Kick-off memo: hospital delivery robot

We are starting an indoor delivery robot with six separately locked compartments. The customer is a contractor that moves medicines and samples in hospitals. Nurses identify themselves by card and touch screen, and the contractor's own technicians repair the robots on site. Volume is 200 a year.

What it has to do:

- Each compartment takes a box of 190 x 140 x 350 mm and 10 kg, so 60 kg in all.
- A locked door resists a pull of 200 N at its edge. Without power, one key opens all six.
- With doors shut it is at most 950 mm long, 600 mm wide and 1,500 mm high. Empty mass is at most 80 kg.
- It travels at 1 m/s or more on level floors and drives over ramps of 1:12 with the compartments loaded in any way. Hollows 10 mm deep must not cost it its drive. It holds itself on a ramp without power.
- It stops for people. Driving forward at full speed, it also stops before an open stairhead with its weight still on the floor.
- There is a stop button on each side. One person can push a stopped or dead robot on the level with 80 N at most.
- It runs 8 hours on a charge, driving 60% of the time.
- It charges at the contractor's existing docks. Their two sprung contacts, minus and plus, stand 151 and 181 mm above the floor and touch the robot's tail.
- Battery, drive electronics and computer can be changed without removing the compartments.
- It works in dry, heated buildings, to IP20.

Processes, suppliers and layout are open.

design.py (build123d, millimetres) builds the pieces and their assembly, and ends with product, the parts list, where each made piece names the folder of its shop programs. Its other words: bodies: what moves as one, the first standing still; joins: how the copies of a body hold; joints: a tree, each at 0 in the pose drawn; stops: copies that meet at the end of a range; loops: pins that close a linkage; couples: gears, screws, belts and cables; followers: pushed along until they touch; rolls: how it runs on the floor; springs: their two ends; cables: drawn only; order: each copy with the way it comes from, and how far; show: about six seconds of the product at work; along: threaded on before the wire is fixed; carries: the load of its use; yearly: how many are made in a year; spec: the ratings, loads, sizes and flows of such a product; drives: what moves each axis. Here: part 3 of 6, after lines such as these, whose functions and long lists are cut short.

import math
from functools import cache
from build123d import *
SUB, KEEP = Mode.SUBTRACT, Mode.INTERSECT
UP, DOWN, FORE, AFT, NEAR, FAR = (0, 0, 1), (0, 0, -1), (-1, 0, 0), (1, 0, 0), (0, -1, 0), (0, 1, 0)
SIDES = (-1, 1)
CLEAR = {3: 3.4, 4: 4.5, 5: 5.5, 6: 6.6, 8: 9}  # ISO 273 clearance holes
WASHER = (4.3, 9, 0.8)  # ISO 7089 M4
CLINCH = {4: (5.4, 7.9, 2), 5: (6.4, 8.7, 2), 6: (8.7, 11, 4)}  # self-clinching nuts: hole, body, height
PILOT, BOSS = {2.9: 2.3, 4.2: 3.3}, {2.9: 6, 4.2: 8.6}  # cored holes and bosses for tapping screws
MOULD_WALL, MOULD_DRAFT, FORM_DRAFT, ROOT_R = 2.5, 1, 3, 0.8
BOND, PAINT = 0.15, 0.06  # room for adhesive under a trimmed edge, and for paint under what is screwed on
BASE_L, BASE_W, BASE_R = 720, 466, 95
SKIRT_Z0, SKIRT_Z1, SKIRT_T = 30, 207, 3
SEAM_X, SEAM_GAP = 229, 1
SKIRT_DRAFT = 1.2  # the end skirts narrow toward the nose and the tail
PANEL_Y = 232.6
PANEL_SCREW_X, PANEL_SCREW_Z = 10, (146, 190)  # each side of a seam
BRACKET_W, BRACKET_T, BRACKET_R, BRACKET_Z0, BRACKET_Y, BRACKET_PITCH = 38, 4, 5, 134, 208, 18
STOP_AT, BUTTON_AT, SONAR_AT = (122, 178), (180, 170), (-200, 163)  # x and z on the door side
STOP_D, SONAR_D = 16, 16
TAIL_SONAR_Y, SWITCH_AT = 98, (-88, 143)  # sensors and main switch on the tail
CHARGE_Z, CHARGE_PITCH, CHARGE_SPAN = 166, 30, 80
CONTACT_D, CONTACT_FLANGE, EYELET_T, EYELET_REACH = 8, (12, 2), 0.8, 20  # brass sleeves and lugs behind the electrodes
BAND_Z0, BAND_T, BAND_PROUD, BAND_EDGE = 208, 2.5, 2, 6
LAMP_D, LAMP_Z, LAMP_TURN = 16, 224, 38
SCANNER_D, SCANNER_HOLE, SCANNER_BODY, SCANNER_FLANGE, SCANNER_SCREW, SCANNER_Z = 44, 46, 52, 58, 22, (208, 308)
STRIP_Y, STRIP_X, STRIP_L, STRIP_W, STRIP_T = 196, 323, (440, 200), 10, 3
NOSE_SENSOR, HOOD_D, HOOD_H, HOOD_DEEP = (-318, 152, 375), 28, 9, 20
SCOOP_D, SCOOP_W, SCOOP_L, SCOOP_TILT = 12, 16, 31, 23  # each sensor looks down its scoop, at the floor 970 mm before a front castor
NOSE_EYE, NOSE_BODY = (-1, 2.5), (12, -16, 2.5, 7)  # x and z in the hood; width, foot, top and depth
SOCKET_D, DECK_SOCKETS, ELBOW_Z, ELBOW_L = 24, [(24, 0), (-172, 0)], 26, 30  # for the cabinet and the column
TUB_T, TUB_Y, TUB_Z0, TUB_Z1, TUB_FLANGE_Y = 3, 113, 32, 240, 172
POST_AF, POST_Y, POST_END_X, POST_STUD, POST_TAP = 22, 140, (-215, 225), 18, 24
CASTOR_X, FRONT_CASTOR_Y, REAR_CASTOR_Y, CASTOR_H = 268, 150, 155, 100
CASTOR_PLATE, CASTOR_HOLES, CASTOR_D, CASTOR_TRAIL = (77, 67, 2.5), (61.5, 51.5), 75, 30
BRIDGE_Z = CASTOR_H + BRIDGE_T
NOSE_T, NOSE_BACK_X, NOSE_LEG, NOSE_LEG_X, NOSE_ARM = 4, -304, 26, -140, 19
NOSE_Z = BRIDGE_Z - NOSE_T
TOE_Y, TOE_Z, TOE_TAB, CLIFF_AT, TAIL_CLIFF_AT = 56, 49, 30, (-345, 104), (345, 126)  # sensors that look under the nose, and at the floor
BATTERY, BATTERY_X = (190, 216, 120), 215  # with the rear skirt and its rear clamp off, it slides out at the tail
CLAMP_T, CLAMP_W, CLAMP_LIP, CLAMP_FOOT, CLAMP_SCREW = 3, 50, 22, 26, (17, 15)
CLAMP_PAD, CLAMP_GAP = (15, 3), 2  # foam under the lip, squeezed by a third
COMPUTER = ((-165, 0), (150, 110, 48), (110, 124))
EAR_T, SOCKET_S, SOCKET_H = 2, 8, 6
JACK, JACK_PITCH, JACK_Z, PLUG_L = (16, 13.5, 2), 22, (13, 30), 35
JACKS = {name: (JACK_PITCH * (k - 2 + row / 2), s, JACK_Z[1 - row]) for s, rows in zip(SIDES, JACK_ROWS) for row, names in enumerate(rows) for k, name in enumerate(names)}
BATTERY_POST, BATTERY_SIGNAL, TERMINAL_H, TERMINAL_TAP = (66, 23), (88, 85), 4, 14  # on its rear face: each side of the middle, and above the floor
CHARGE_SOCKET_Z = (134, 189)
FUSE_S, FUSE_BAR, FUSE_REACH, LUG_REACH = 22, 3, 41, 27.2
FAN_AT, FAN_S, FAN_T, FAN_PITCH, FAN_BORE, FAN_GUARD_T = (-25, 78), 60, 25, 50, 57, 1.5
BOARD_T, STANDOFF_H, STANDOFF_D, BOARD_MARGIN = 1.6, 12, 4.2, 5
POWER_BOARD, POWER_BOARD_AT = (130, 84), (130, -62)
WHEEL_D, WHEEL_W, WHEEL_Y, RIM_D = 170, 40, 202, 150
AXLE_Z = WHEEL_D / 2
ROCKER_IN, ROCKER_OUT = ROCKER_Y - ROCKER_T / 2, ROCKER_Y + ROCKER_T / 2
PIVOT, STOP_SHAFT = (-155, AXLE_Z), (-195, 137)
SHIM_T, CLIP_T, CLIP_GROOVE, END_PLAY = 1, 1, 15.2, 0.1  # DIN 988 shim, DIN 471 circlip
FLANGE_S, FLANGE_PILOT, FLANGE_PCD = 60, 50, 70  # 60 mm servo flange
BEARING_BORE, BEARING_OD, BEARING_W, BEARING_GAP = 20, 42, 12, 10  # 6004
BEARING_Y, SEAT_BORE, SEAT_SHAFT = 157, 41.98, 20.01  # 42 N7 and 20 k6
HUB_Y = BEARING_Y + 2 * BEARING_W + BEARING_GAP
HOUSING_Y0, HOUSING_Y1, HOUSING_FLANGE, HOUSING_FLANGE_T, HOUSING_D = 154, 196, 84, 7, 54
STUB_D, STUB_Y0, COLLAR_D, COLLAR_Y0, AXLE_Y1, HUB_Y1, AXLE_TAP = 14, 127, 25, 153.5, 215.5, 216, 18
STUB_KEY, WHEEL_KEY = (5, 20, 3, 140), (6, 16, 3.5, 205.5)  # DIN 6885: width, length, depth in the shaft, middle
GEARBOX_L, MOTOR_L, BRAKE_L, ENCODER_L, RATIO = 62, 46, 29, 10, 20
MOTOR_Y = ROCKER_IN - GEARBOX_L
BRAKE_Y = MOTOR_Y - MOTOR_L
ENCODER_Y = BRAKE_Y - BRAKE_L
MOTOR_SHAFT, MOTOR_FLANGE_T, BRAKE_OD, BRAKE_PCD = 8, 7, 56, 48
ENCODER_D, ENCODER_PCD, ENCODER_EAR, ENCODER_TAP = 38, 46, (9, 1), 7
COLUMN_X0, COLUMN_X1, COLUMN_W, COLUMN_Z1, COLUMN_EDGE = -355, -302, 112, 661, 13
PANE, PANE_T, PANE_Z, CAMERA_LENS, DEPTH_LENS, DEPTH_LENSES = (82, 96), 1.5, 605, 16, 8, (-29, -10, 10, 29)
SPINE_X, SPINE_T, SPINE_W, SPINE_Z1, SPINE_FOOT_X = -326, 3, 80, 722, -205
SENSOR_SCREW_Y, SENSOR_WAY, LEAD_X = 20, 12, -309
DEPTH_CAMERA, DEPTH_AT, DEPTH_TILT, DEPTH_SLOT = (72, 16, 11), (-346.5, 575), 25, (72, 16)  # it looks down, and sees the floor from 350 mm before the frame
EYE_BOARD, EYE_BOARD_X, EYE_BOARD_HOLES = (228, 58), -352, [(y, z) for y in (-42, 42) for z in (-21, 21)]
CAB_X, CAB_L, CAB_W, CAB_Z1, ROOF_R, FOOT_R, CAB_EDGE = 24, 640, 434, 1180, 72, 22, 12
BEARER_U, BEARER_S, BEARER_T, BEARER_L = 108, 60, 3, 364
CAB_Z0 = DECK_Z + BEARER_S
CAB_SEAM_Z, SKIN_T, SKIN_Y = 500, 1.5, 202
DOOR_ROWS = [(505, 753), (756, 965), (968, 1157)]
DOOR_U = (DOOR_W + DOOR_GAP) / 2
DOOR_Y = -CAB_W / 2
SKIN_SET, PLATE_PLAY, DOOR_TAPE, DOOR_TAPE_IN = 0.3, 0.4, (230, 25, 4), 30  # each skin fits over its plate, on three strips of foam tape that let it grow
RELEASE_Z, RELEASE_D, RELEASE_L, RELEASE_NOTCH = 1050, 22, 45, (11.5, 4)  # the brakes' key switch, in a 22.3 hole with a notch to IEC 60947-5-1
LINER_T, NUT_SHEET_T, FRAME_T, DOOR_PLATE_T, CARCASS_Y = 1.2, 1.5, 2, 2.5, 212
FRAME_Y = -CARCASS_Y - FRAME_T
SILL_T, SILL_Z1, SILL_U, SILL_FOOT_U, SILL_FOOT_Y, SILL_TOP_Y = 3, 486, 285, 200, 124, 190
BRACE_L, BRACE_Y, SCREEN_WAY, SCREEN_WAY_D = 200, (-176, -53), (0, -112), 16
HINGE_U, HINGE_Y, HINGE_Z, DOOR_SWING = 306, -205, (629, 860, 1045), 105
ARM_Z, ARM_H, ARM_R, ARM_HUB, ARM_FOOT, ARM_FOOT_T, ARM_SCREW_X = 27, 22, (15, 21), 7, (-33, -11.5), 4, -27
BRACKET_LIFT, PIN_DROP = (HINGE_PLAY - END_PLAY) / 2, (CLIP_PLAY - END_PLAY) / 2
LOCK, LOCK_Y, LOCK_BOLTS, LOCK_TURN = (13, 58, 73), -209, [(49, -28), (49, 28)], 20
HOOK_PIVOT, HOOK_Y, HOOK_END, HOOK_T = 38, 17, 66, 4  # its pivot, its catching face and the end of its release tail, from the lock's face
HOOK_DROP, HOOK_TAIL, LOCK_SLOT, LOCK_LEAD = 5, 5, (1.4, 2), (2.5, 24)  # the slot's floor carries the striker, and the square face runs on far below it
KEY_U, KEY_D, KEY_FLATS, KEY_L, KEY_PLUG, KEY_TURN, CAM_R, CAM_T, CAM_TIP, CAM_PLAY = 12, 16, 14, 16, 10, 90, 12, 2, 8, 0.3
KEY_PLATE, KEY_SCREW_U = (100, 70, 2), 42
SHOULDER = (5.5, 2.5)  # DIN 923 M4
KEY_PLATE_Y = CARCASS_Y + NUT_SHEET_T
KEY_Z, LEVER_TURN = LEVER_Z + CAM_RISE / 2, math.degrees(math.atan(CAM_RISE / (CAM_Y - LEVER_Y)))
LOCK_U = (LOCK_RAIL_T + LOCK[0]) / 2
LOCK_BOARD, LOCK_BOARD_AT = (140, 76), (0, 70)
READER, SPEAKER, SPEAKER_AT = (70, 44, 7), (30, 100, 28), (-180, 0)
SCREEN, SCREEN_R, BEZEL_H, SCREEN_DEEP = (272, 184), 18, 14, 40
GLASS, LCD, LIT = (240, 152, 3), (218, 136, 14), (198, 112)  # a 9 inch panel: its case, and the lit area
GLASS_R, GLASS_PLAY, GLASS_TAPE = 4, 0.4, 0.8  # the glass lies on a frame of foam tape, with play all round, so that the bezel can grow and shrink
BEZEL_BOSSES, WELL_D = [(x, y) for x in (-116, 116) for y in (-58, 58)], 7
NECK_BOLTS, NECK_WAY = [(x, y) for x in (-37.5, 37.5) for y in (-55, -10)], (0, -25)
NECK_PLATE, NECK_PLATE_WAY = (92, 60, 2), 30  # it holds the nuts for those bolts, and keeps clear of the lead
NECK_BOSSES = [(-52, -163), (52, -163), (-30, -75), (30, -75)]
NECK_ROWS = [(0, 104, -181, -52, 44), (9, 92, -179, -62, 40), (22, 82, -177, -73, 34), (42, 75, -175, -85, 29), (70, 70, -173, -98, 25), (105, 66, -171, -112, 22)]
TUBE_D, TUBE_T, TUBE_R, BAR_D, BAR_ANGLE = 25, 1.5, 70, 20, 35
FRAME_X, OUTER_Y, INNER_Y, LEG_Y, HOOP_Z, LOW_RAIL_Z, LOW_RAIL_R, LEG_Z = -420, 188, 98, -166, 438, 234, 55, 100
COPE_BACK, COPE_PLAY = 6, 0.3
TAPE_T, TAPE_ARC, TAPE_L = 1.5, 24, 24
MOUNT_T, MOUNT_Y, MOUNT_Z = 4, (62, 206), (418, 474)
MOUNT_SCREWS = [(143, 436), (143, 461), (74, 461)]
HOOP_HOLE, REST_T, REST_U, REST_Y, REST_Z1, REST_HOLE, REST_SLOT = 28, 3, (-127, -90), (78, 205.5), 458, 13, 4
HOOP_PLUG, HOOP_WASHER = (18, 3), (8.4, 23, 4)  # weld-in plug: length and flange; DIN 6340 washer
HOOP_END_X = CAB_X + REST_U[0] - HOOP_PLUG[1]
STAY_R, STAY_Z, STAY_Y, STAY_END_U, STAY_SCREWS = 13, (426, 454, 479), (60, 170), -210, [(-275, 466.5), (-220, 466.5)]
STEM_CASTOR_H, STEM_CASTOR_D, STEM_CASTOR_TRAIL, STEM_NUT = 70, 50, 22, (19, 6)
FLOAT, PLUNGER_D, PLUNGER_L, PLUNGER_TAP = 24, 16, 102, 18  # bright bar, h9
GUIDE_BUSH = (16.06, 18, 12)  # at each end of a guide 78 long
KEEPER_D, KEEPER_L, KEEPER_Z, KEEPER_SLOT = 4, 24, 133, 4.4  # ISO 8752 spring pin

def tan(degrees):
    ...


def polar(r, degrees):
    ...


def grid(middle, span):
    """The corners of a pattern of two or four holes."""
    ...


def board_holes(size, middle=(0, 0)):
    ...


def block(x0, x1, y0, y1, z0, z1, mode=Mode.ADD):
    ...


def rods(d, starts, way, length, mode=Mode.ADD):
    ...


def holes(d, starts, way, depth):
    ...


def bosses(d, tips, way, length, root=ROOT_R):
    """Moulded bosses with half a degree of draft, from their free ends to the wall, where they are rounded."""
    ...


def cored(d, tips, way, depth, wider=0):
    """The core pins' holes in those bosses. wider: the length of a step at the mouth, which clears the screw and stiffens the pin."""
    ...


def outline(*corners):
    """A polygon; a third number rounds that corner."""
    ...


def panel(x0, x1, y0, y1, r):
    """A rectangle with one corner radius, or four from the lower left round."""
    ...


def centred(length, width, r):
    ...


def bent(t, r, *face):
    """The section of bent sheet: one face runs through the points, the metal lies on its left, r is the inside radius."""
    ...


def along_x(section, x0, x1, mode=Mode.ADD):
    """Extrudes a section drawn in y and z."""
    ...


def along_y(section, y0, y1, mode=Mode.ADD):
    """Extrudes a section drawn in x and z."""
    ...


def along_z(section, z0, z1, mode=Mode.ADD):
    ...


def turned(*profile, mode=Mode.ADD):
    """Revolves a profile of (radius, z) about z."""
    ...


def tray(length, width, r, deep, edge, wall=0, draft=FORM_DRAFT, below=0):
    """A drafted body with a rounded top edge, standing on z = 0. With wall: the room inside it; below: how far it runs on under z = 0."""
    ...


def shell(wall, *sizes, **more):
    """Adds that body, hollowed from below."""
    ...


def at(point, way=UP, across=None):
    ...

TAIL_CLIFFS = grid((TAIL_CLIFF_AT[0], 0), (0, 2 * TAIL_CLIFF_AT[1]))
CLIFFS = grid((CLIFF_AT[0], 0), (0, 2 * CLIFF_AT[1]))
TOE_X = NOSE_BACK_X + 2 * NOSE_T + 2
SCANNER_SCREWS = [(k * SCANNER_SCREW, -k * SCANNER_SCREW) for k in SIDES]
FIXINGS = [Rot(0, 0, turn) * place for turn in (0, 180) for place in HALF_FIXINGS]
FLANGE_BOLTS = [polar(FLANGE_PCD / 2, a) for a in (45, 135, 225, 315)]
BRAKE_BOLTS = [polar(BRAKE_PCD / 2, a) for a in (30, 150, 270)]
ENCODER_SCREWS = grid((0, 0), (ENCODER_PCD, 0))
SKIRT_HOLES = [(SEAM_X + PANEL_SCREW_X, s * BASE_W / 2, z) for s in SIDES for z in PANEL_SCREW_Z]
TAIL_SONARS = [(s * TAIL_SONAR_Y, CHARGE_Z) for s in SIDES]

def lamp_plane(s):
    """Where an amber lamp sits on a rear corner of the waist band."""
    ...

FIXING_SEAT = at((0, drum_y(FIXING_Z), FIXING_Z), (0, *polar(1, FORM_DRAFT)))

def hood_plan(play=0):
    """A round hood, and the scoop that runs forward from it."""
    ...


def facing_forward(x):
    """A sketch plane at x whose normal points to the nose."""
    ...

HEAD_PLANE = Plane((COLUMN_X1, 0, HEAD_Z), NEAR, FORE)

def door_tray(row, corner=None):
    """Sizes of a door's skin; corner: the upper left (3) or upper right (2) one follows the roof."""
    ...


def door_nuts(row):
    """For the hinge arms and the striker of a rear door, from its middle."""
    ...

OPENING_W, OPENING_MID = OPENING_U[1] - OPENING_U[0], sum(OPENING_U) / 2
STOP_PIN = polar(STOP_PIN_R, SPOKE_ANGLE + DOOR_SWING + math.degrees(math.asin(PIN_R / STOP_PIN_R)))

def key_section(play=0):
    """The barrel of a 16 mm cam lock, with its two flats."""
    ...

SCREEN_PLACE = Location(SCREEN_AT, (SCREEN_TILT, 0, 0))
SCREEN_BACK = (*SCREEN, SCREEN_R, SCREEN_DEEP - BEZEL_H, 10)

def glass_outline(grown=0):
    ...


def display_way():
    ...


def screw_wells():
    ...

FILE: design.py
def make_screen_back():
    """Drawn with its joint face on z = 0 and its back upward, so x is reversed."""
    with BuildPart() as back:
        shell(MOULD_WALL, *SCREEN_BACK)
        add(bosses(WELL_D + 4, [(x, y, 0) for x, y in BEZEL_BOSSES], UP, SCREEN_BACK[3] - MOULD_WALL))
        add(screw_wells(), mode=SUB)
        holes(3.2, [(x, y, MOULD_WALL) for x, y in BEZEL_BOSSES], DOWN, MOULD_WALL)
        for d, places in ((CLEAR[4], NECK_BOLTS), (SCREEN_WAY_D, [NECK_WAY])):
            holes(d, [(-x, y, SCREEN_BACK[3]) for x, y in places], DOWN, MOULD_WALL)
    return back.part


def neck_seat(wall=0):
    """The back of the screen, seen from the roof over the cabinet's middle."""
    return Plane(Pos(-CAB_X, 0, -CAB_Z1) * SCREEN_PLACE * Pos(0, 0, -SCREEN_DEEP - wall))


def neck_body(wall=0):
    with BuildPart() as body:
        sections = []
        for k, (z, half, front, rear, r) in enumerate(NECK_ROWS):
            a, b = NECK_ROWS[max(k - 1, 0)], NECK_ROWS[min(k + 1, len(NECK_ROWS) - 1)]
            across, behind = (wall * math.hypot(1, (b[i] - a[i]) / (b[0] - a[0])) for i in (1, 3))
            sections.append(Plane.XY.offset(z) * panel(across - half, half - across, front + 1.1 * wall, rear - behind, r - wall))
        loft(sections)
        split(bisect_by=neck_seat(wall), keep=Keep.BOTTOM)
    return body.part


def neck_room():
    tips = [(x, y, 0) for x, y in NECK_BOSSES]
    with BuildPart() as sleeves:
        add(bosses(BOSS[4.2], tips, UP, SCREEN_DEEP, root=0))
        cored(PILOT[4.2], tips, UP, SCREEN_DEEP)
    with BuildPart() as room:
        add(neck_body(MOULD_WALL))
        add(sleeves.part, mode=SUB)
    return room.part


def make_screen_neck():
    seat = neck_seat()
    with BuildPart() as neck:
        add(neck_body())
        add(neck_room(), mode=SUB)
        for d, places in ((CLEAR[4], NECK_BOLTS), (SCREEN_WAY_D, [NECK_WAY])):
            holes(d, [seat.from_local_coords(p) for p in places], -seat.z_dir, MOULD_WALL + 0.1)
    return neck.part


NECK_PLATE_Y = sum(y for _, y in NECK_BOLTS) / len(NECK_BOLTS)


def make_neck_plate():
    """With the display out, the screen's housing comes off its four nuts."""
    long, wide, t = NECK_PLATE
    with BuildPart() as plate:
        along_z(Pos(0, NECK_PLATE_Y) * centred(long, wide, 7), -t, 0)
        for d, places in ((CLINCH[4][0], NECK_BOLTS), (NECK_PLATE_WAY, [NECK_WAY])):
            holes(d, [(x, y, 0) for x, y in places], DOWN, t)
    return plate.part


# ---------------------------------------------------------------- tube frame

def tube(*points, r=0, d=TUBE_D, wall=TUBE_T):
    with BuildPart() as bent_tube:
        with BuildLine() as path:
            FilletPolyline(*points, radius=r) if r else Line(*points)
        with BuildSketch(Plane(points[0], z_dir=Vector(points[1]) - Vector(points[0]))):
            Circle(d / 2)
            Circle(d / 2 - wall, mode=SUB)
        sweep(path=path.wire())
    return bent_tube.part


def hoop(z0):
    return tube((FRAME_X, 0, z0), (FRAME_X, 0, HOOP_Z), (HOOP_END_X, 0, HOOP_Z), r=TUBE_R)


def make_outer_hoop():
    with BuildPart() as outer:
        add(hoop(LEG_Z))
        holes(KEEPER_D, [(FRAME_X - TUBE_D, 0, KEEPER_Z)], AFT, 2 * TUBE_D)
    return outer.part


def make_inner_hoop():
    with BuildPart() as inner:
        add(hoop(LOW_RAIL_Z + COPE_BACK))
        holes(TUBE_D, [(FRAME_X, -TUBE_D, LOW_RAIL_Z)], FAR, 2 * TUBE_D)
    return inner.part


def make_low_rail():
    with BuildPart() as rail:
        add(tube((0, LEG_Y, LEG_Z), (0, LEG_Y, LOW_RAIL_Z), (0, OUTER_Y - COPE_BACK, LOW_RAIL_Z), r=LOW_RAIL_R))
        holes(TUBE_D, [(0, OUTER_Y, LOW_RAIL_Z - TUBE_D)], UP, 2 * TUBE_D)
        holes(KEEPER_D, [(-TUBE_D, LEG_Y, KEEPER_Z)], AFT, 2 * TUBE_D)
    return rail.part


def make_cross_bar():
    half = (OUTER_Y - INNER_Y) / 2
    with BuildPart() as bar:
        add(tube((COPE_BACK - half, 0, 0), (half - COPE_BACK, 0, 0), d=BAR_D))
        holes(TUBE_D + COPE_PLAY, [(s * half, 0, -BAR_D) for s in SIDES], UP, 2 * BAR_D)
    return bar.part


def make_frame_mount():
    """Drawn flat: x is the robot's y."""
    with BuildPart() as mount:
        along_z(panel(*MOUNT_Y, *MOUNT_Z, 8), 0, MOUNT_T)
        for d, places in ((CLEAR[6], MOUNT_SCREWS), (TUBE_D + COPE_PLAY, [(y, HOOP_Z) for y in (OUTER_Y, INNER_Y)])):
            holes(d, [(y, z, 0) for y, z in places], UP, MOUNT_T)
    return mount.part


REST_Z0 = CAB_Z0 + SKIN_T + SILL_T


def make_frame_rest():
    """Under one of the cabinet's bolts, which is tightened once the hoops are bolted to it. Its slot and wide holes take up the weldment's errors."""
    with BuildPart() as rest:
        along_y(bent(REST_T, REST_T, (REST_U[0], REST_Z1), (REST_U[0], REST_Z0), (REST_U[1], REST_Z0)), *REST_Y)
        holes(REST_HOLE, [(REST_U[0], y, HOOP_Z) for y in (OUTER_Y, INNER_Y)], AFT, REST_T)
        with BuildSketch(Plane.XY.offset(REST_Z0)):
            with Locations((-BEARER_U, POST_Y)):
                SlotCenterToCenter(REST_SLOT, CLEAR[8])
        extrude(amount=REST_T, mode=SUB)
    return rest.part


STAY_U, STAY_WEB_Y = SKIN_T - CAB_L / 2, CARCASS_Y - SILL_T


def make_frame_stay():
    """It lies behind the plinth's wall, takes the mount's screws, and leads their load into the sill."""
    (foot, knee, top), (y0, y1) = STAY_Z, STAY_Y
    with BuildPart() as stay:
        along_z(bent(REST_T, STAY_R, (STAY_END_U, STAY_WEB_Y), (STAY_U, STAY_WEB_Y), (STAY_U, y0)), foot, top)
        along_x(outline((y1, foot - 1), (CAB_W, foot - 1), (CAB_W, knee), (y1, knee, 5)), -CAB_L, 0, SUB)
        holes(HOOP_HOLE + 2, [(STAY_U, INNER_Y, HOOP_Z)], AFT, REST_T)
        holes(CLINCH[6][0], [(STAY_U, y, z) for y, z in MOUNT_SCREWS], AFT, REST_T)
        holes(CLINCH[4][0], [(u, STAY_WEB_Y, z) for u, z in STAY_SCREWS], NEAR, REST_T)
    return stay.part


# Insert and plunger are drawn from the top of the castor.
KEEPER_H = KEEPER_Z - STEM_CASTOR_H
SLOT_ENDS = (KEEPER_H - FLOAT - 1, KEEPER_H - (KEEPER_SLOT - KEEPER_D) / 2)


def insert_profile():
    grip, collar, high = TUBE_D / 2 - TUBE_T - 0.15, TUBE_D / 2 + 1.5, LEG_Z - STEM_CASTOR_H
    return [(grip - 0.6, PLUNGER_L), (grip, PLUNGER_L - 0.6), (grip, high), (collar, high), (collar, FLOAT)]


def make_castor_insert():
    """A bush is pressed into each end; then it is bonded and pinned in its leg."""
    with BuildPart() as insert:
        turned((GUIDE_BUSH[1] / 2, PLUNGER_L), *insert_profile(), (GUIDE_BUSH[1] / 2, FLOAT))
        holes(KEEPER_D, [(-TUBE_D, 0, KEEPER_H)], AFT, 2 * TUBE_D)
    return insert.part


def plunger_profile():
    r = PLUNGER_D / 2
    return [(r - 1, PLUNGER_L), (r, PLUNGER_L - 1), (r, 0)]


def make_castor_plunger():
    with BuildPart() as plunger:
        turned((0, PLUNGER_L), *plunger_profile(), (5, 0), (5, PLUNGER_TAP), (4.25, PLUNGER_TAP), (4.25, PLUNGER_TAP + 3), (0, PLUNGER_TAP + 5.5))  # tapped M10
        with BuildSketch(Plane.YZ):
            with Locations((0, sum(SLOT_ENDS) / 2)):
                SlotCenterToCenter(SLOT_ENDS[1] - SLOT_ENDS[0], KEEPER_SLOT, rotation=90)
        extrude(amount=PLUNGER_D, both=True, mode=SUB)
    return plunger.part


# ---------------------------------------------------------------- standard parts

def hexagon(af):
    with BuildSketch() as sketch:
        RegularPolygon(af / 2, 6, major_radius=False)
    return sketch.sketch


def shank(d, length, top=0):
    return [(0, -length), (0.39 * d, -length), (d / 2, 0.12 * d - length), (d / 2, top)]


def make_cap_screw(d, length):  # ISO 4762
    r = {3: 5.5, 4: 7, 5: 8.5, 8: 13}[d] / 2
    with BuildPart() as screw:
        turned(*shank(d, length), (r, 0), (r, 0.9 * d), (0.9 * r, d), (0, d))
        along_z(hexagon(0.78 * d), 0.45 * d, d, SUB)
    return screw.part


def make_button_screw(d, length):  # ISO 7380
    r, high = {3: 5.7, 4: 7.6, 5: 9.5, 6: 10.5, 8: 14}[d] / 2, 0.55 * d
    with BuildPart() as screw:
        turned(*shank(d, length), (r, 0), (r, 0.15 * high), (0.72 * r, 0.76 * high, 0.6 * d), (0.42 * r, high), (0, high))
        along_z(hexagon(0.62 * d), 0.4 * high, high, SUB)
    return screw.part


def make_sunk_screw(d, length):  # ISO 10642
    with BuildPart() as screw:
        turned(*shank(d, length, -0.62 * d), (1.12 * d, 0), (0, 0))
        along_z(hexagon(0.62 * d), -0.44 * d, 0, SUB)
    return screw.part


def make_hexagon_bolt(length, d=8):  # ISO 4017
    af, high = {6: (10, 4), 8: (13, 5.3)}[d]
    with BuildPart() as bolt:
        turned(*shank(d, length), (0, 0))
        along_z(hexagon(af), 0, high)
    return bolt.part


def make_tapping_screw(d, length):
    r, high = {2.9: (2.75, 2.4), 4.2: (4, 3.5)}[d]
    with BuildPart() as screw:
        turned((0, -length), (0.1 * d, -length), (d / 2, 0.8 * d - length), (d / 2, 0), (r, 0), (r, high, 0.45 * high), (0, high))
        for a, b in ((0.5 * r, 0.1 * r), (0.1 * r, 0.5 * r)):
            block(-a, a, -b, b, 0.45 * high, high, SUB)
    return screw.part


def make_shoulder_screw():  # DIN 923 M4
    d, long = SHOULDER
    with BuildPart() as screw:
        turned(*shank(4, 6), (d / 2, 0), (d / 2, long), (4.25, long), (4.25, long + 2.4, 0.8), (0, long + 2.4))
        block(-0.5, 0.5, -5, 5, long + 1.2, long + 2.4, SUB)
    return screw.part


def make_nut():  # ISO 4032 M4
    with BuildPart() as nut:
        along_z(hexagon(7), 0, 3.2)
        holes(4, [(0, 0, 0)], UP, 3.2)
    return nut.part


def make_lock_nut(d):  # ISO 10511
    af, body, high = {4: (7, 3.2, 5), 8: (13, 6.8, 9.2)}[d]
    with BuildPart() as nut:
        along_z(hexagon(af), 0, body)
        turned((0, body), (0.47 * af, body), (0.4 * af, high), (0, high))
        holes(d, [(0, 0, 0)], UP, high)
    return nut.part


def make_clinch_nut(d):
    hole, body, high = CLINCH[d]
    with BuildPart() as nut:
        turned((d / 2, -0.9), (hole / 2, -0.9), (hole / 2, 0), (body / 2, 0), (body / 2, high), (d / 2, high))
    return nut.part


def make_ring(inside, outside, z0, z1, edges=(0, 0)):
    """Washers, shims, standoffs and the rings of a ball bearing."""
    with BuildPart() as ring:
        turned((inside / 2, z0, edges[0]), (outside / 2, z0, edges[1]), (outside / 2, z1, edges[1]), (inside / 2, z1, edges[0]))
    return ring.part

def make_washer():
    return make_ring(*WASHER[:2], 0, WASHER[2])


def make_bush(bore, outside, length, flange, t):
    with BuildPart() as bush:
        turned((bore / 2, t - length), (outside / 2 - 0.3, t - length), (outside / 2, t - length + 0.5), (outside / 2, 0), (flange / 2, 0), (flange / 2, t), (bore / 2, t, 0.2 * t))
    return bush.part


def make_circlip(groove, wide, lug, gap, t):
    """DIN 471; with a negative width, DIN 472."""
    r, eye = groove / 2, groove / 2 + lug / 2
    turn = math.degrees(math.asin((gap + abs(lug) + 0.2) / 2 / eye))
    with BuildPart() as clip:
        with BuildSketch():
            Circle(max(r, r + wide))
            Circle(min(r, r + wide), mode=SUB)
            with Locations(*[polar(eye, s * turn - 90) for s in SIDES]):
                Circle(abs(lug) / 2 - 0.1)
                Circle(abs(lug) / 4.5, mode=SUB)
            add(panel(-gap / 2, gap / 2, -groove, 0, 0), mode=SUB)
        extrude(amount=t)
    return clip.part


def make_e_clip():  # DIN 6799 5
    with BuildPart() as clip:
        add(make_ring(5, 11, 0, 0.7))
        along_z(outline((0, 2.05), (2.5, 2.05), (6, 2.9), (6, -2.9), (2.5, -2.05), (0, -2.05)), 0, 0.7, SUB)
    return clip.part


def make_spring_pin():  # ISO 8752
    r, half = KEEPER_D / 2, KEEPER_L / 2
    with BuildPart() as pin:
        turned((r - 0.8, -half), (r - 0.4, -half), (r, 0.75 - half), (r, half - 0.75), (r - 0.4, half), (r - 0.8, half))
        block(-0.24, 0.24, -r, 0, -half, half, SUB)
    return pin.part


def make_key(d, wide, long, deep, middle):  # DIN 6885 A, where it lies in its shaft
    with BuildPart() as key:
        with BuildSketch(Plane.XZ.offset(deep - d / 2)):
            with Locations((0, middle)):
                SlotOverall(long, wide, rotation=90)
        extrude(amount=-wide)
    return key.part


def make_grommet(hole, bore, t):
    """It lines a sheet whose upper face is z = 0; without a bore it is blind."""
    r = hole / 2
    with BuildPart() as grommet:
        turned((bore / 2, 2.2), (r + 4, 2.2, 1.5), (r + 4, 0), (r, 0), (r, -t), (r + 1.2, -t), (r, -t - 2.2), (bore / 2, -t - 2.2))
    return grommet.part


def make_tube_plug():
    inside = BEARER_S - 2 * BEARER_T
    with BuildPart() as plug:
        add(tray(BEARER_S, BEARER_S, 2 * BEARER_T, 5, 2, draft=0))
        along_z(centred(inside - 2.4, inside - 2.4, 2), -17, 0)
        for k in range(4):
            along_z(centred(inside + 0.2, inside + 0.2, BEARER_T), -3.7 * k - 3.7, -3.7 * k - 2.8)
        along_z(centred(inside - 5.6, inside - 5.6, 0.5), -17, 0, SUB)
    return plug.part


def make_hoop_plug():
    (long, flange), r = HOOP_PLUG, TUBE_D / 2 - TUBE_T - 0.1
    with BuildPart() as plug:
        turned((4, flange), (TUBE_D / 2 - 1, flange), (TUBE_D / 2, flange - 1), (TUBE_D / 2, 0), (r, 0), (r, flange + 1 - long), (r - 1, flange - long), (4, flange - long))
    return plug.part


def make_foam(long, wide, t):
    with BuildPart() as foam:
        along_z(centred(long, wide, 0), 0, t)
    return foam.part


# ---------------------------------------------------------------- bought units of the drives

def keyed_bore(d, wide, over, z0, z1):
    holes(d, [(0, 0, z0)], UP, z1 - z0)
    block(-wide / 2, wide / 2, 0, d / 2 + over, z0, z1, SUB)


def make_wheel_centre():
    y0, y1, r = WHEEL_Y - WHEEL_W / 2, WHEEL_Y + WHEEL_W / 2, RIM_D / 2
    with BuildPart() as centre:
        turned((0, HUB_Y), (13, HUB_Y), (13, HOUSING_Y1 + 2), (r - 5, HOUSING_Y1 + 3, 4), (r - 4, y0), (r, y0), (r, y1), (r - 4, y1), (r - 5, WHEEL_Y + 4, 4), (21, WHEEL_Y + 5, 4), (20, HUB_Y1), (0, HUB_Y1))
        keyed_bore(BEARING_BORE + 0.02, WHEEL_KEY[0], 2.8, HUB_Y, HUB_Y1)
        holes(24, [(*polar(47, 60 * k), y0) for k in range(6)], UP, WHEEL_W)
    return centre.part


def make_tyre():
    y0, y1 = WHEEL_Y - WHEEL_W / 2, WHEEL_Y + WHEEL_W / 2
    with BuildPart() as tyre:
        turned((RIM_D / 2, y0), (WHEEL_D / 2, y0, 4), (WHEEL_D / 2, y1, 4), (RIM_D / 2, y1))
    return tyre.part


CARRIER_Y, FLANGE_TAP = STUB_Y0 - 3, 12


def make_gearbox():
    with BuildPart() as case:
        rods(FLANGE_S - 1, [(0, 0, MOTOR_Y)], UP, GEARBOX_L)
        for z in (MOTOR_Y, ROCKER_IN - 15):
            along_z(centred(FLANGE_S, FLANGE_S, 4), z, z + 15)
        rods(FLANGE_PILOT - 0.04, [(0, 0, ROCKER_IN)], UP, 3)
        for d, z0, z1 in ((FLANGE_PILOT, MOTOR_Y, MOTOR_Y + 3), (18.1, MOTOR_Y, CARRIER_Y), (40.1, CARRIER_Y - 0.1, CARRIER_Y + 8.1), (25.1, CARRIER_Y, ROCKER_IN + 3)):
            holes(d, [(0, 0, z0)], UP, z1 - z0)
        holes(5, [(x, y, ROCKER_IN) for x, y in FLANGE_BOLTS], DOWN, FLANGE_TAP)
        holes(4, [(x, y, MOTOR_Y) for x, y in FLANGE_BOLTS], UP, FLANGE_TAP)
    return case.part


def make_gearbox_output():
    with BuildPart() as output:
        turned((0, CARRIER_Y), (20, CARRIER_Y), (20, CARRIER_Y + 8), (12.5, CARRIER_Y + 8), (12.5, ROCKER_IN + 3), (0, ROCKER_IN + 3))
        keyed_bore(STUB_D, STUB_KEY[0], 2.3, STUB_Y0 - 1, ROCKER_IN + 3)
    return output.part


def make_gearbox_input():
    with BuildPart() as sun:
        rods(18, [(0, 0, MOTOR_Y + 3)], UP, CARRIER_Y - MOTOR_Y - 3.5)
        keyed_bore(MOTOR_SHAFT, 2, 1, MOTOR_Y, MOTOR_Y + 26)
    return sun.part


def make_motor():
    with BuildPart() as case:
        along_z(centred(FLANGE_S, FLANGE_S, 4), BRAKE_Y, MOTOR_Y)
        for x, y in FLANGE_BOLTS:  # room for the screws and the key
            along_z(panel(*sorted((0.82 * x, 2 * x)), *sorted((0.82 * y, 2 * y)), 3), BRAKE_Y, MOTOR_Y - MOTOR_FLANGE_T, SUB)
        rods(FLANGE_PILOT - 0.04, [(0, 0, MOTOR_Y)], UP, 2.5)
        block(-8, 8, 0, FLANGE_S / 2 + SOCKET_H, BRAKE_Y + 7, BRAKE_Y + 21)
        holes(MOTOR_SHAFT + 0.06, [(0, 0, BRAKE_Y)], UP, MOTOR_L + 3)
        holes(31, [(0, 0, BRAKE_Y + 8.9)], UP, MOTOR_L - 17.8)
        holes(CLEAR[4], [(x, y, MOTOR_Y) for x, y in FLANGE_BOLTS], DOWN, MOTOR_FLANGE_T)
        holes(3, [(x, y, BRAKE_Y) for x, y in BRAKE_BOLTS], UP, 8)
    return case.part


def make_motor_rotor():
    """With the keys that it is sold with."""
    end = ENCODER_Y - ENCODER_L + 2
    with BuildPart() as rotor:
        rods(MOTOR_SHAFT, [(0, 0, end)], UP, MOTOR_Y + 25 - end)
        rods(30, [(0, 0, BRAKE_Y + 9)], UP, MOTOR_L - 18)
        add([make_key(MOTOR_SHAFT, 2, 10, 1.2, MOTOR_Y + 16), make_key(MOTOR_SHAFT, 2, 8, 1.2, BRAKE_Y - 5)])
    return rotor.part


def make_brake():
    bolts = [(x, y, BRAKE_Y) for x, y in BRAKE_BOLTS]
    with BuildPart() as coil:
        add(make_ring(15, BRAKE_OD, ENCODER_Y, BRAKE_Y - 8.15))
        rods(5.5, bolts, DOWN, 9)
        holes(3.2, bolts, DOWN, BRAKE_L)
        holes(3, [(x, y, ENCODER_Y) for x, y in ENCODER_SCREWS], UP, ENCODER_TAP)
    return coil.part


def make_brake_armature():
    with BuildPart() as armature:
        add(make_ring(15, BRAKE_OD - 1, BRAKE_Y - 8, BRAKE_Y - 5))
        holes(5.9, [(x, y, BRAKE_Y) for x, y in BRAKE_BOLTS], DOWN, BRAKE_L)
    return armature.part


def make_brake_disc():
    with BuildPart() as disc:
        turned((0, BRAKE_Y), (20.25, BRAKE_Y), (20.25, BRAKE_Y - 5), (7, BRAKE_Y - 5), (7, BRAKE_Y - 10), (0, BRAKE_Y - 10))
        keyed_bore(MOTOR_SHAFT, 2, 1, BRAKE_Y - 10, BRAKE_Y)
    return disc.part


def make_encoder():
    """It stands between the heads of the brake's screws, on two ears of its own."""
    back, r, (wide, t) = ENCODER_Y - ENCODER_L, ENCODER_D / 2, ENCODER_EAR
    with BuildPart() as encoder:
        along_z(centred(ENCODER_PCD + wide, wide, 4), ENCODER_Y - t, ENCODER_Y)
        rods(ENCODER_D, [(0, 0, back)], UP, ENCODER_L)
        block(-5, 5, 10, r + SOCKET_H, back, ENCODER_Y - t)
        holes(14.1, [(0, 0, ENCODER_Y)], DOWN, ENCODER_L - 1.5)
        holes(3.2, [(x, y, ENCODER_Y) for x, y in ENCODER_SCREWS], DOWN, t)
    return encoder.part


# ---------------------------------------------------------------- castors; each trails toward +x

def make_castor_plate():
    t = CASTOR_PLATE[2]
    with BuildPart() as plate:
        along_z(centred(*CASTOR_PLATE[:2], 6), -t, 0)
        holes(8.2, [(x, y, 0) for x, y in grid((0, 0), CASTOR_HOLES)], DOWN, t)
        turned((0, -t), (23, -t), (23, -6.8), (5, -6.8), (5, -14.2), (7.4, -14.2), (5, -16.6), (0, -16.6))  # ball race and king pin
    return plate.part


def make_castor_head():
    af, high = STEM_NUT
    with BuildPart() as head:
        along_z(hexagon(af), -high, 0)
        turned((0, 15), (4, 15), (5, 14), (5, -high), (18, -high, 2), (18, -high - 4), (6, -high - 4), (6, -high - 6.4), (8.5, -high - 6.4), (8.5, -high - 8.4), (0, -high - 8.4))
    return head.part


def castor_fork(race, top, crown, t, king, hub, axle, trail, drop):
    with BuildSketch() as side:
        with Locations((trail, -drop)):
            Circle(1.3 * axle)
        add(panel(-0.38 * race, 0.38 * race, crown - t, crown, 0))
        make_hull()
    with BuildPart() as fork:
        along_y(side.sketch, -hub / 2 - t, hub / 2 + t)
        block(-race, 2 * race, -hub / 2, hub / 2, -2 * drop, crown - t, SUB)
        rods(race, [(0, 0, crown - t)], UP, top - crown + t)
        holes(king + 0.2, [(0, 0, 0)], DOWN, drop / 2)
        rods(axle, [(trail, -hub / 2, -drop)], FAR, hub)
        for s in SIDES:
            rods(1.7 * axle, [(trail, s * (hub / 2 + t), -drop)], (0, s, 0), 0.45 * axle)
    return fork.part


def castor_wheel(d, wide, hub, axle):
    """Drawn about z."""
    half = [(axle / 2 + 0.1, hub / 2 - 0.2), (1.15 * axle, hub / 2 - 0.2), (1.15 * axle, wide / 4), (0.36 * d, wide / 4), (0.36 * d, wide / 2), (d / 2, wide / 2, 0.18 * wide)]
    with BuildPart() as wheel:
        turned(*half, *[(c[0], -c[1], *c[2:]) for c in half[::-1]])
    return wheel.part


def make_castor_fork():
    return castor_fork(50, -7, -11.5, 2.5, 10, 32, 8, CASTOR_TRAIL, CASTOR_H - CASTOR_D / 2)


def make_castor_wheel():
    return castor_wheel(CASTOR_D, 25, 32, 8)


def make_small_fork():
    return castor_fork(36, -STEM_NUT[1] - 4.2, -STEM_NUT[1] - 4.2, 2, 12, 22, 6, STEM_CASTOR_TRAIL, STEM_CASTOR_H - STEM_CASTOR_D / 2)


def make_small_wheel():
    return castor_wheel(STEM_CASTOR_D, 18, 22, 6)


# ---------------------------------------------------------------- electric units

def make_unit(unit, ports):  # a case with ears and sockets
    _, (long, wide, high), span = unit
    with BuildPart() as case:
        add(tray(long, wide, 3, high, 1.5, draft=0))
        along_z(centred(span[0] + 14, span[1] + 10, 3), 0, EAR_T)
        holes(CLEAR[4], [(x, y, 0) for x, y in grid((0, 0), span)], UP, EAR_T)
        for x, y in ports.values():
            along_z(panel(x - SOCKET_S / 2, x + SOCKET_S / 2, y - SOCKET_S / 2, y + SOCKET_S / 2, 0), high, high + SOCKET_H)
    return case.part


def make_computer():
    (long, wide, high), (jack_w, jack_h, proud) = COMPUTER[1], JACK
    with BuildPart() as case:
        add(make_unit(COMPUTER, {}))
        with Locations((0, 0, high)):
            with GridLocations(0, 8, 1, 12):
                Box(long - 40, 5, 16, mode=SUB)
        with Locations(*[(x, s * wide / 2, z) for x, s, z in JACKS.values()]):
            Box(jack_w, 2 * proud, jack_h)
    return case.part


POST_X = BATTERY[0] / 2 + TERMINAL_H
BATTERY_POSTS = [(s * BATTERY_POST[0], BATTERY_POST[1]) for s in SIDES]  # minus, plus
BATTERY_SOCKETS = [(-s * CHARGE_SPAN / 2, z - BRIDGE_Z) for s, z in zip(SIDES, CHARGE_SOCKET_Z)] + [(s * BATTERY_SIGNAL[0], BATTERY_SIGNAL[1]) for s in SIDES]  # charge, switch, CAN


def make_battery():
    long, wide, high = BATTERY
    with BuildPart() as battery:
        add(tray(long, wide, 6, high, 3, draft=0))
        rods(16, [(long / 2, y, z) for y, z in BATTERY_POSTS], AFT, TERMINAL_H)
        holes(8, [(POST_X, y, z) for y, z in BATTERY_POSTS], FORE, TERMINAL_TAP)
        rods(10, [(long / 2, y, z) for y, z in BATTERY_SOCKETS], AFT, SOCKET_H)
    return battery.part


def make_terminal_fuse():
    """Its bar lies on the battery's post; the cable leaves toward +x."""
    with BuildPart() as fuse:
        along_z(panel(-FUSE_S / 2, FUSE_REACH, -FUSE_S / 2, FUSE_S / 2, (8, 2, 2, 8)), 0, FUSE_BAR)
        along_z(panel(FUSE_REACH - FUSE_S, FUSE_REACH, -FUSE_S / 2, FUSE_S / 2, 2), FUSE_BAR, FUSE_BAR + FUSE_S)
        holes(8.4, [(0, 0, 0)], UP, FUSE_BAR)
    return fuse.part


def make_ring_terminal():
    with BuildPart() as terminal:
        add(make_ring(8.4, 15, 0, 1))
        block(7, 14, -2.4, 2.4, 0, 1)
        rods(6.7, [(13.7, 0, 2.8)], AFT, LUG_REACH - 13.7)
    return terminal.part


def make_eyelet():
    with BuildPart() as lug:
        add(make_ring(4.3, 9.5, 0, EYELET_T))
        block(4, 9, -2, 2, 0, EYELET_T)
        rods(5.6, [(8.5, 0, 2.8)], AFT, EYELET_REACH - 8.5)
    return lug.part


def make_clamp_pad():
    with BuildPart() as pad:
        along_z(centred(CLAMP_PAD[0], CLAMP_W, 0), -CLAMP_PAD[1], 0)
    return pad.part


def make_fan():
    with BuildPart() as fan:
        for z in (0, FAN_T - 4):
            along_z(centred(FAN_S, FAN_S, 4), z, z + 4)
        rods(FAN_S - 0.4, [(0, 0, 0)], UP, FAN_T)
        holes(FAN_BORE, [(0, 0, 0)], UP, FAN_T)
        rods(31, [(0, 0, 0)], UP, FAN_T - 0.5)
        with PolarLocations(FAN_BORE / 2 - 6.5, 3):
            Box(15, 3.8, 3, align=(Align.CENTER, Align.CENTER, Align.MIN))
        with Locations((0, 0, 14)):
            with PolarLocations(20.5, 7):
                Box(13, 20, 1.2, rotation=(45, 0, 0))
        holes(4.3, [(x, y, 0) for x, y in grid((0, 0), (FAN_PITCH, FAN_PITCH))], UP, FAN_T)
    return fan.part


def make_fan_guard():
    screws = grid((0, 0), (FAN_PITCH, FAN_PITCH))
    with BuildPart() as guard:
        with BuildSketch():
            for r in (28, 20, 12):
                Circle(r)
                Circle(r - 1.5, mode=SUB)
            for turn in (45, 135):
                Rectangle(FAN_PITCH * math.sqrt(2), 2, rotation=turn)
            with Locations(*screws):
                Circle(4)
                Circle(CLEAR[4] / 2, mode=SUB)
        extrude(amount=FAN_GUARD_T)
    return guard.part


def make_scanner():
    """Its body hangs under the plate, z = 0; its head looks out over the light band."""
    z0, z1 = (z - TUB_Z1 for z in SCANNER_Z)
    r, corner = SCANNER_D / 2, SCANNER_FLANGE / 2 - 2
    with BuildPart() as scanner:
        along_z(centred(SCANNER_FLANGE, SCANNER_FLANGE, (corner, 4, corner, 4)), -BRACKET_T, 0)
        turned((0, z0), (SCANNER_BODY / 2, z0, 2), (SCANNER_BODY / 2, 0), (r, 0), (r, 24), (r - 1, 25), (r - 2, z1 - 9), (r, z1 - 8), (r, z1, 2), (0, z1))
        holes(CLEAR[4], [(x, y, 0) for x, y in SCANNER_SCREWS], DOWN, BRACKET_T)
    return scanner.part


def make_sonar():
    d, deep = SONAR_D, 18
    with BuildPart() as sonar:
        turned((0, 1.5), (d / 2 + 1, 1.5), (d / 2 + 2, 0), (d / 2 - 0.1, 0), (d / 2 - 0.1, -deep), (0, -deep))
    return sonar.part


SCOOP = Plane((NOSE_EYE[0], 0, NOSE_EYE[1]), NEAR, (-polar(1, SCOOP_TILT)[0], 0, -polar(1, SCOOP_TILT)[1]))
NOSE_LEAD = SCOOP.from_local_coords((0, NOSE_BODY[1], -NOSE_BODY[3] / 2))


def nose_body(play=0):
    wide, foot, top, deep = NOSE_BODY
    extrude(SCOOP.offset(play) * panel(-wide / 2 - play, wide / 2 + play, foot - play, top + play, 1), -deep - 2 * play, mode=SUB if play else Mode.ADD)


def make_nose_sensor():
    with BuildPart() as sensor:
        nose_body()
    return sensor.part


def make_sensor_hood():
    r, (x, z), brow = HOOD_D / 2 - 0.05, NOSE_EYE, NOSE_EYE[0] - 4
    with BuildPart() as hood:
        along_z(hood_plan(0.05), -HOOD_DEEP, 0)
        turned((0, HOOD_H), (r - 3, HOOD_H, 6), (r, 0), (0, 0))
        holes(SCOOP_D, [SCOOP.origin], SCOOP.z_dir, 2 * SCOOP_L)
        along_y(outline((brow, HOOD_H), (brow, z + (brow - x) * tan(SCOOP_TILT)), (x - SCOOP_L, z - SCOOP_L * tan(SCOOP_TILT)), (x - SCOOP_L, HOOD_H)), -HOOD_D, HOOD_D, SUB)
        nose_body(0.03)
        holes(6, [NOSE_LEAD + Vector(0, 0, 2)], DOWN, HOOD_DEEP)
    return hood.part


def make_marker_lamp():
    with BuildPart() as lamp:
        turned((0, 7), (12, 7, 6), (12, 0), (LAMP_D / 2 - 0.05, 0), (LAMP_D / 2 - 0.05, -5), (0, -5))
    return lamp.part


def make_light_strip(long):
    with BuildPart() as strip:
        along_z(centred(long, STRIP_W, 0), 0, STRIP_T)
    return strip.part


def make_stop_body():
    with BuildPart() as body:
        turned((6.7, 5), (10, 5, 1.2), (10, 0), (STOP_D / 2, 0), (STOP_D / 2, -9.5), (0, -9.5), (0, 0), (6.7, 0))
    return body.part


def make_stop_head():
    with BuildPart() as head:
        turned((0, 27), (15, 27, 7), (15, 13, 1.5), (6.6, 13), (6.6, 4.2), (0, 4.2))
    return head.part


def make_stop_contacts():
    with BuildPart() as contacts:
        along_z(centred(20, 20, 2), -15.5, -9.5)
        along_z(centred(17.3, 17.8, 0), -28, -15.5)
    return contacts.part


def make_push_button():
    with BuildPart() as button:
        turned((0, 4), (6, 4, 0.8), (6, 2), (8, 2), (9, 0), (STOP_D / 2, 0), (STOP_D / 2, -16), (6, -16), (6, -22), (0, -22))
    return button.part


def make_release_switch():
    """With its key out."""
    with BuildPart() as head:
        turned((0, 10.5), (9.5, 10.5, 0.6), (9.5, 9), (13.5, 9), (15, 7.5), (15, 0), (RELEASE_D / 2, 0), (RELEASE_D / 2, -16), (0, -16))
        block(-1.5, 1.5, 0, RELEASE_NOTCH[0] + 1.2, -1.6, 0)
        block(-1, 1, -4, 4, 2, 10.5, SUB)
        block(-RELEASE_D, RELEASE_D, -RELEASE_D, 2 - RELEASE_D / 2, -16, -12, SUB)
    return head.part


def make_release_contacts():
    with BuildPart() as contacts:
        block(-15, 15, -17, 17, -20, -12)
        block(-4.9, 4.9, -20, 20, -RELEASE_L, -20)
        holes(RELEASE_D + 0.1, [(0, 0, -12)], DOWN, 4)
        block(-15, 15, -17, 2 - RELEASE_D / 2, -16, -12)
    return contacts.part


def make_deck_socket():
    with BuildPart() as socket:
        turned((0, 3), (9, 3), (9, 12), (11, 12), (11, 3), (16, 3), (16, 0), (SOCKET_D / 2, 0), (SOCKET_D / 2, -14), (0, -14))
    return socket.part


def plug_collar(top):
    turned((0, 3), (9, 3), (9, 12), (11, 12), (11, 4), (14, 4), (14, 18), (11, 18), *top)


def make_deck_plug():
    with BuildPart() as plug:
        plug_collar([(11, 36), (7, 44), (0, 44)])
    return plug.part


def make_elbow_plug():
    with BuildPart() as plug:
        plug_collar([(11, ELBOW_Z + 10, 4), (0, ELBOW_Z + 10)])
        rods(15, [(0, 0, ELBOW_Z)], FORE, ELBOW_L)
    return plug.part


def column_sensor(size, eyes, d, out):
    """Its back lies on z = 0, with two tapped holes."""
    with BuildPart() as sensor:
        along_z(centred(*size[:2], 0.3 * size[1]), 0, size[2])
        rods(d, [(y, 0, size[2]) for y in eyes], UP if out > 0 else DOWN, abs(out), Mode.ADD if out > 0 else SUB)
        holes(3, [(s * SENSOR_SCREW_Y, 0, 0) for s in SIDES], UP, 6)
    return sensor.part


def make_camera():
    return column_sensor((50, 38, 12), [0], CAMERA_LENS, 12)


def make_depth_camera():
    return column_sensor(DEPTH_CAMERA, DEPTH_LENSES, DEPTH_LENS, -1)


def make_ranger():
    return column_sensor((56, 36, 16), [-12, 12], 16, 12)


def make_lock_case():
    """Its face lies on y = 0, the striker enters on z = 0, and z points down."""
    (wide, deep, high), (floor, roof) = LOCK, LOCK_SLOT
    with BuildPart() as case:
        along_x(panel(0, deep, -high / 2, high / 2, 2), -wide / 2, wide / 2)
        along_x(outline((0, floor + 3), (6, floor), (26, floor), (26, -roof), (3, -roof), (0, -roof - 2)), -wide, wide, SUB)
        for room in (panel(5, HOOK_PIVOT + 9, -22, 8, 2), panel(HOOK_PIVOT, HOOK_END, -3, 11, 0)):
            along_x(room, -HOOK_T / 2 - 0.1, HOOK_T / 2 + 0.1, SUB)
        rods(4, [(-wide / 2, HOOK_PIVOT, 0)], AFT, wide)
        holes(4.3, [(-wide / 2, y, z) for y, z in LOCK_BOLTS], AFT, wide)
    return case.part


def make_lock_hook():
    face, half = HOOK_Y - 0.05, HOOK_TAIL / 2
    with BuildPart() as hook:
        along_x(outline((face, -3), (face, HOOK_DROP), (face - 1.5, HOOK_DROP), (8, -2), (8, -9, 2), (HOOK_PIVOT - 4, -9, 4), (HOOK_PIVOT + 3, -3)), -HOOK_T / 2, HOOK_T / 2)
        along_x(panel(HOOK_PIVOT, HOOK_END, -half, half, 1), -HOOK_T / 2, HOOK_T / 2)
        rods(12, [(-HOOK_T / 2, HOOK_PIVOT, 0)], AFT, HOOK_T)
        holes(4.06, [(-HOOK_T / 2, HOOK_PIVOT, 0)], AFT, HOOK_T)
    return hook.part


# The key's lock is drawn with its flange on z = 0, and y downward.
def make_key_lock():
    with BuildPart() as barrel:
        along_z(key_section(), -KEY_L, 0)
        turned((0, 3), (9, 3), (10, 2), (10, 0), (0, 0))
        holes(KEY_PLUG + 0.06, [(0, 0, 3)], DOWN, KEY_L + 3)
        holes(KEY_PLUG + 3.06, [(0, 0, 3)], DOWN, 2.05)
    return barrel.part


def make_key_plug():
    with BuildPart() as plug:
        turned((0, 3), (KEY_PLUG / 2 + 1.5, 3), (KEY_PLUG / 2 + 1.5, 1), (KEY_PLUG / 2, 1), (KEY_PLUG / 2, -KEY_L - END_PLAY), (0, -KEY_L - END_PLAY))
        along_z(centred(6, 6, 0), -KEY_L - END_PLAY - CAM_T, 0)
        block(-0.9, 0.9, -3.5, 3.5, -10, 3, SUB)
    return plug.part


def make_key_cam():
    with BuildPart() as cam:
        with BuildSketch(Plane.XY.offset(-KEY_L - END_PLAY - CAM_T)):
            Circle(6)
            Rectangle(6, 6, mode=SUB)
            with PolarLocations(CAM_R, 1, 180 - KEY_TURN / 2):
                Circle(CAM_TIP / 2)
                Rectangle(CAM_R - 5, CAM_TIP / 2, align=(Align.MAX, Align.CENTER))
        extrude(amount=CAM_T)
    return cam.part


def make_card_reader():
    return tray(*READER[:2], 4, READER[2], 1.5, draft=0)


def make_speaker():
    long, wide, high = SPEAKER
    with BuildPart() as speaker:
        along_z(centred(long, wide, 3), 0, high)
        along_z(centred(long - 8, wide - 24, 9), 0, 2, SUB)
    return speaker.part


def make_screen_glass():
    with BuildPart() as glass:
        along_z(glass_outline(), BEZEL_H - GLASS[2], BEZEL_H)
        along_z(centred(*LIT, 0), 0, BEZEL_H, SUB)
    return glass.part


def make_screen_tape():
    with BuildPart() as tape:
        along_z(glass_outline(), 0, GLASS_TAPE)
        along_z(display_way(), 0, GLASS_TAPE, SUB)
    return tape.part


def make_display():
    with BuildPart() as display:
        along_z(centred(*LIT, 0), BEZEL_H - GLASS[2], BEZEL_H)
        along_z(centred(*LCD[:2], 0), BEZEL_H - LCD[2], BEZEL_H - GLASS[2])
        along_z(panel(-80, 80, 0, 60, 4), BEZEL_H - LCD[2] - 14, BEZEL_H - LCD[2])  # its computer
    return display.part


def make_buffer_tape():
    """Wound round the inner hoop where its bend ends."""
    with BuildPart() as tape:
        with BuildSketch(Plane.YZ) as ring:
            Circle(TUBE_D / 2 + TAPE_T)
            Circle(TUBE_D / 2, mode=SUB)
        extrude(amount=TAPE_L)
        revolve(Plane.YZ * ring.sketch_local, Axis((0, 0, -TUBE_R), NEAR), TAPE_ARC)
    return tape.part


# ---------------------------------------------------------------- places

def seats(points, z, way=UP):
    """Places on a level face; a screw's head or a nut's body points along way."""
    return [at((x, y, z), way) for x, y in points]


def each(outer, inner):
    return [a * b for a in outer for b in inner]


def copies(piece, places):
    return [place * piece for place in places]


def side_on(x, y, z=0):
    """For what is drawn flat and stands upright, facing the door side."""
    return at((x, y, z), NEAR, AFT)


HERE, HALF_TURN, CAB = Location(), Rot(0, 0, 180), Pos(CAB_X, 0, 0)
BOTH_WAYS = [HERE, HALF_TURN]
DRIVES = [at((0, 0, AXLE_Z), (0, s, 0), (-s, 0, 0)) for s in SIDES]  # left, right
SHAFT_ENDS = [at((x, 0, z), (0, s, 0), (-s, 0, 0)) for s in SIDES for x, z in (PIVOT, STOP_SHAFT)]
PADS = [Pos(-CASTOR_X, s * FRONT_CASTOR_Y, CASTOR_H) * Rot(0, 0, 90 - 90 * s) for s in SIDES]
CASTORS = [Pos(x, s * y, CASTOR_H) for x, y in ((-CASTOR_X, FRONT_CASTOR_Y), (CASTOR_X, REAR_CASTOR_Y)) for s in SIDES]
SMALL_CASTORS = [Pos(FRAME_X, y, STEM_CASTOR_H) for y in (LEG_Y, OUTER_Y)]
CASTOR_AXLE, SMALL_AXLE = (CASTOR_TRAIL, 0, CASTOR_D / 2 - CASTOR_H), (STEM_CASTOR_TRAIL, 0, STEM_CASTOR_D / 2 - STEM_CASTOR_H)
CASTOR_BOLTS = seats(grid((0, 0), CASTOR_HOLES), -CASTOR_PLATE[2], DOWN)
BEARING_SEATS = each(DRIVES, [Pos(0, 0, BEARING_Y + k * (BEARING_W + BEARING_GAP)) for k in (0, 1)])
BRACKET_NUTS = [at((k * PANEL_SCREW_X, PANEL_Y - SKIRT_T - BRACKET_T, z), NEAR) for k in SIDES for z in PANEL_SCREW_Z]
PANELS = [turn * side_on(0, -PANEL_Y) for turn in BOTH_WAYS]  # the far side repeats the door side
SKIRT_SEAT_Y = BASE_W / 2 - (PANEL_SCREW_X - SEAM_GAP / 2) * tan(SKIRT_DRAFT)
SKIRT_SCREWS = [at((x, math.copysign(SKIRT_SEAT_Y + 0.04, y), z), (0, y, 0)) for x, y, z in SKIRT_HOLES]
STOPS, BUTTONS = (each(PANELS, [Pos(*p)]) for p in (STOP_AT, BUTTON_AT))
SWITCH, RELEASE = at((BASE_L / 2, *SWITCH_AT), AFT), at((CAB_X, CAB_W / 2 + PAINT, RELEASE_Z), FAR, FORE)
FLOOR_SENSORS = [at((TOE_X - NOSE_T, s * TOE_Y, TOE_Z), FORE) for s in SIDES] + seats(CLIFFS, NOSE_Z, DOWN) + seats(TAIL_CLIFFS, CASTOR_H, DOWN)
NOSE_SEATS = seats(grid((NOSE_SENSOR[0], 0), (0, 2 * NOSE_SENSOR[1])), NOSE_SENSOR[2])
BATTERY_PLACE = Pos(BATTERY_X, 0, BRIDGE_Z)
CLAMPS = [BATTERY_PLACE * HALF_TURN, BATTERY_PLACE]
MINUS_POST, PLUS_POST = (BATTERY_PLACE * at((POST_X, y, z), AFT, UP) for y, z in BATTERY_POSTS)
SONARS = each(PANELS, [Pos(*SONAR_AT)]) + [at((BASE_L / 2, y, z), AFT) for y, z in TAIL_SONARS]
LAMPS = [Pos(0, 0, BAND_Z0) * Location(lamp_plane(s)) for s in SIDES]
TAIL = at((BASE_L / 2, 0, CHARGE_Z), AFT, FAR)
CHARGE_SEATS = grid((0, 0), (CHARGE_SPAN, CHARGE_PITCH))
CONTACT_Z = -SKIRT_T - CONTACT_FLANGE[1]
EYELETS = [TAIL * at((s * CHARGE_SPAN / 2, s * CHARGE_PITCH / 2, CONTACT_Z), DOWN, (0, s, 0)) for s in SIDES]  # minus, plus
CHARGE_NUTS = [TAIL * at((x, y, CONTACT_Z - EYELET_T * (x * y > 0)), DOWN) for x, y in CHARGE_SEATS]
FIXING_SEATS = each(FIXINGS, [FIXING_SEAT])
STANDOFFS = seats(board_holes(POWER_BOARD, POWER_BOARD_AT), TUB_Z1) + each([CAB], seats(board_holes(LOCK_BOARD, LOCK_BOARD_AT), CAB_Z0))
HEAD_PLACE = Location(HEAD_PLANE)
EYE_BOARD_PLACE = HEAD_PLACE * Pos(0, 0, COLUMN_X1 - EYE_BOARD_X - BOARD_T)
SPINE_FRONT, SPINE_BACK = Location(facing_forward(SPINE_X)), at((SPINE_X + SPINE_T, 0, 0), AFT, FAR)
DOORS = [(row, s) for row in range(3) for s in SIDES]  # from the bottom; front, rear
PINS = [CAB * Pos(s * HINGE_U, HINGE_Y, HINGE_Z[row]) for row, s in DOORS]
HINGES = [pin * Rot(0, 90 - 90 * s, 0) for pin, (_, s) in zip(PINS, DOORS)]
LEAVES = [Pos(0, 0, BRACKET_LIFT) * hinge for hinge in HINGES]
KEY = CAB * at((KEY_U, KEY_PLATE_Y + KEY_PLATE[2], KEY_Z), FAR, AFT)
NECK_TOP = SCREEN_PLACE * Pos(0, 0, -MOULD_WALL - SCREEN_DEEP)
LOCKS = [CAB * Pos(s * LOCK_U, LOCK_Y, HINGE_Z[row]) * Rot(0, 180, 0) for row, s in DOORS]  # the hooks drop from above
DOOR_FACES = [CAB * side_on(s * DOOR_U, DOOR_Y - SKIN_SET, sum(DOOR_ROWS[row]) / 2) for row, s in DOORS]

DOOR_PLATES = [face * Pos(0, 0, DOOR_PLATE_T / 2 - SKIN_SET) * Rot(0, 90 - 90 * s, 0) for face, (_, s) in zip(DOOR_FACES, DOORS)]
GASKETS = [CAB * side_on(s * OPENING_MID, FRAME_Y, sum(DOOR_ROWS[row]) / 2) for row, s in DOORS]
DOOR_NUTS = [face * Pos(s * x, y, DOOR_PLATE_T - SKIN_SET) for face, (row, s) in zip(DOOR_FACES, DOORS) for x, y in door_nuts(row)]
DOOR_TAPES = [face * Pos(0, k * (door_tray(row)[1] / 2 - DOOR_TAPE_IN), DOOR_PLATE_T - SKIN_SET) for face, (row, _) in zip(DOOR_FACES, DOORS) for k in (-1, 0, 1)]
ARMS = each(HINGES, [Pos(0, 0, s * ARM_Z) for s in SIDES])
HINGE_PINS = each([Pos(0, 0, -PIN_DROP) * leaf for leaf in LEAVES], [HERE, Pos(*STOP_PIN)])
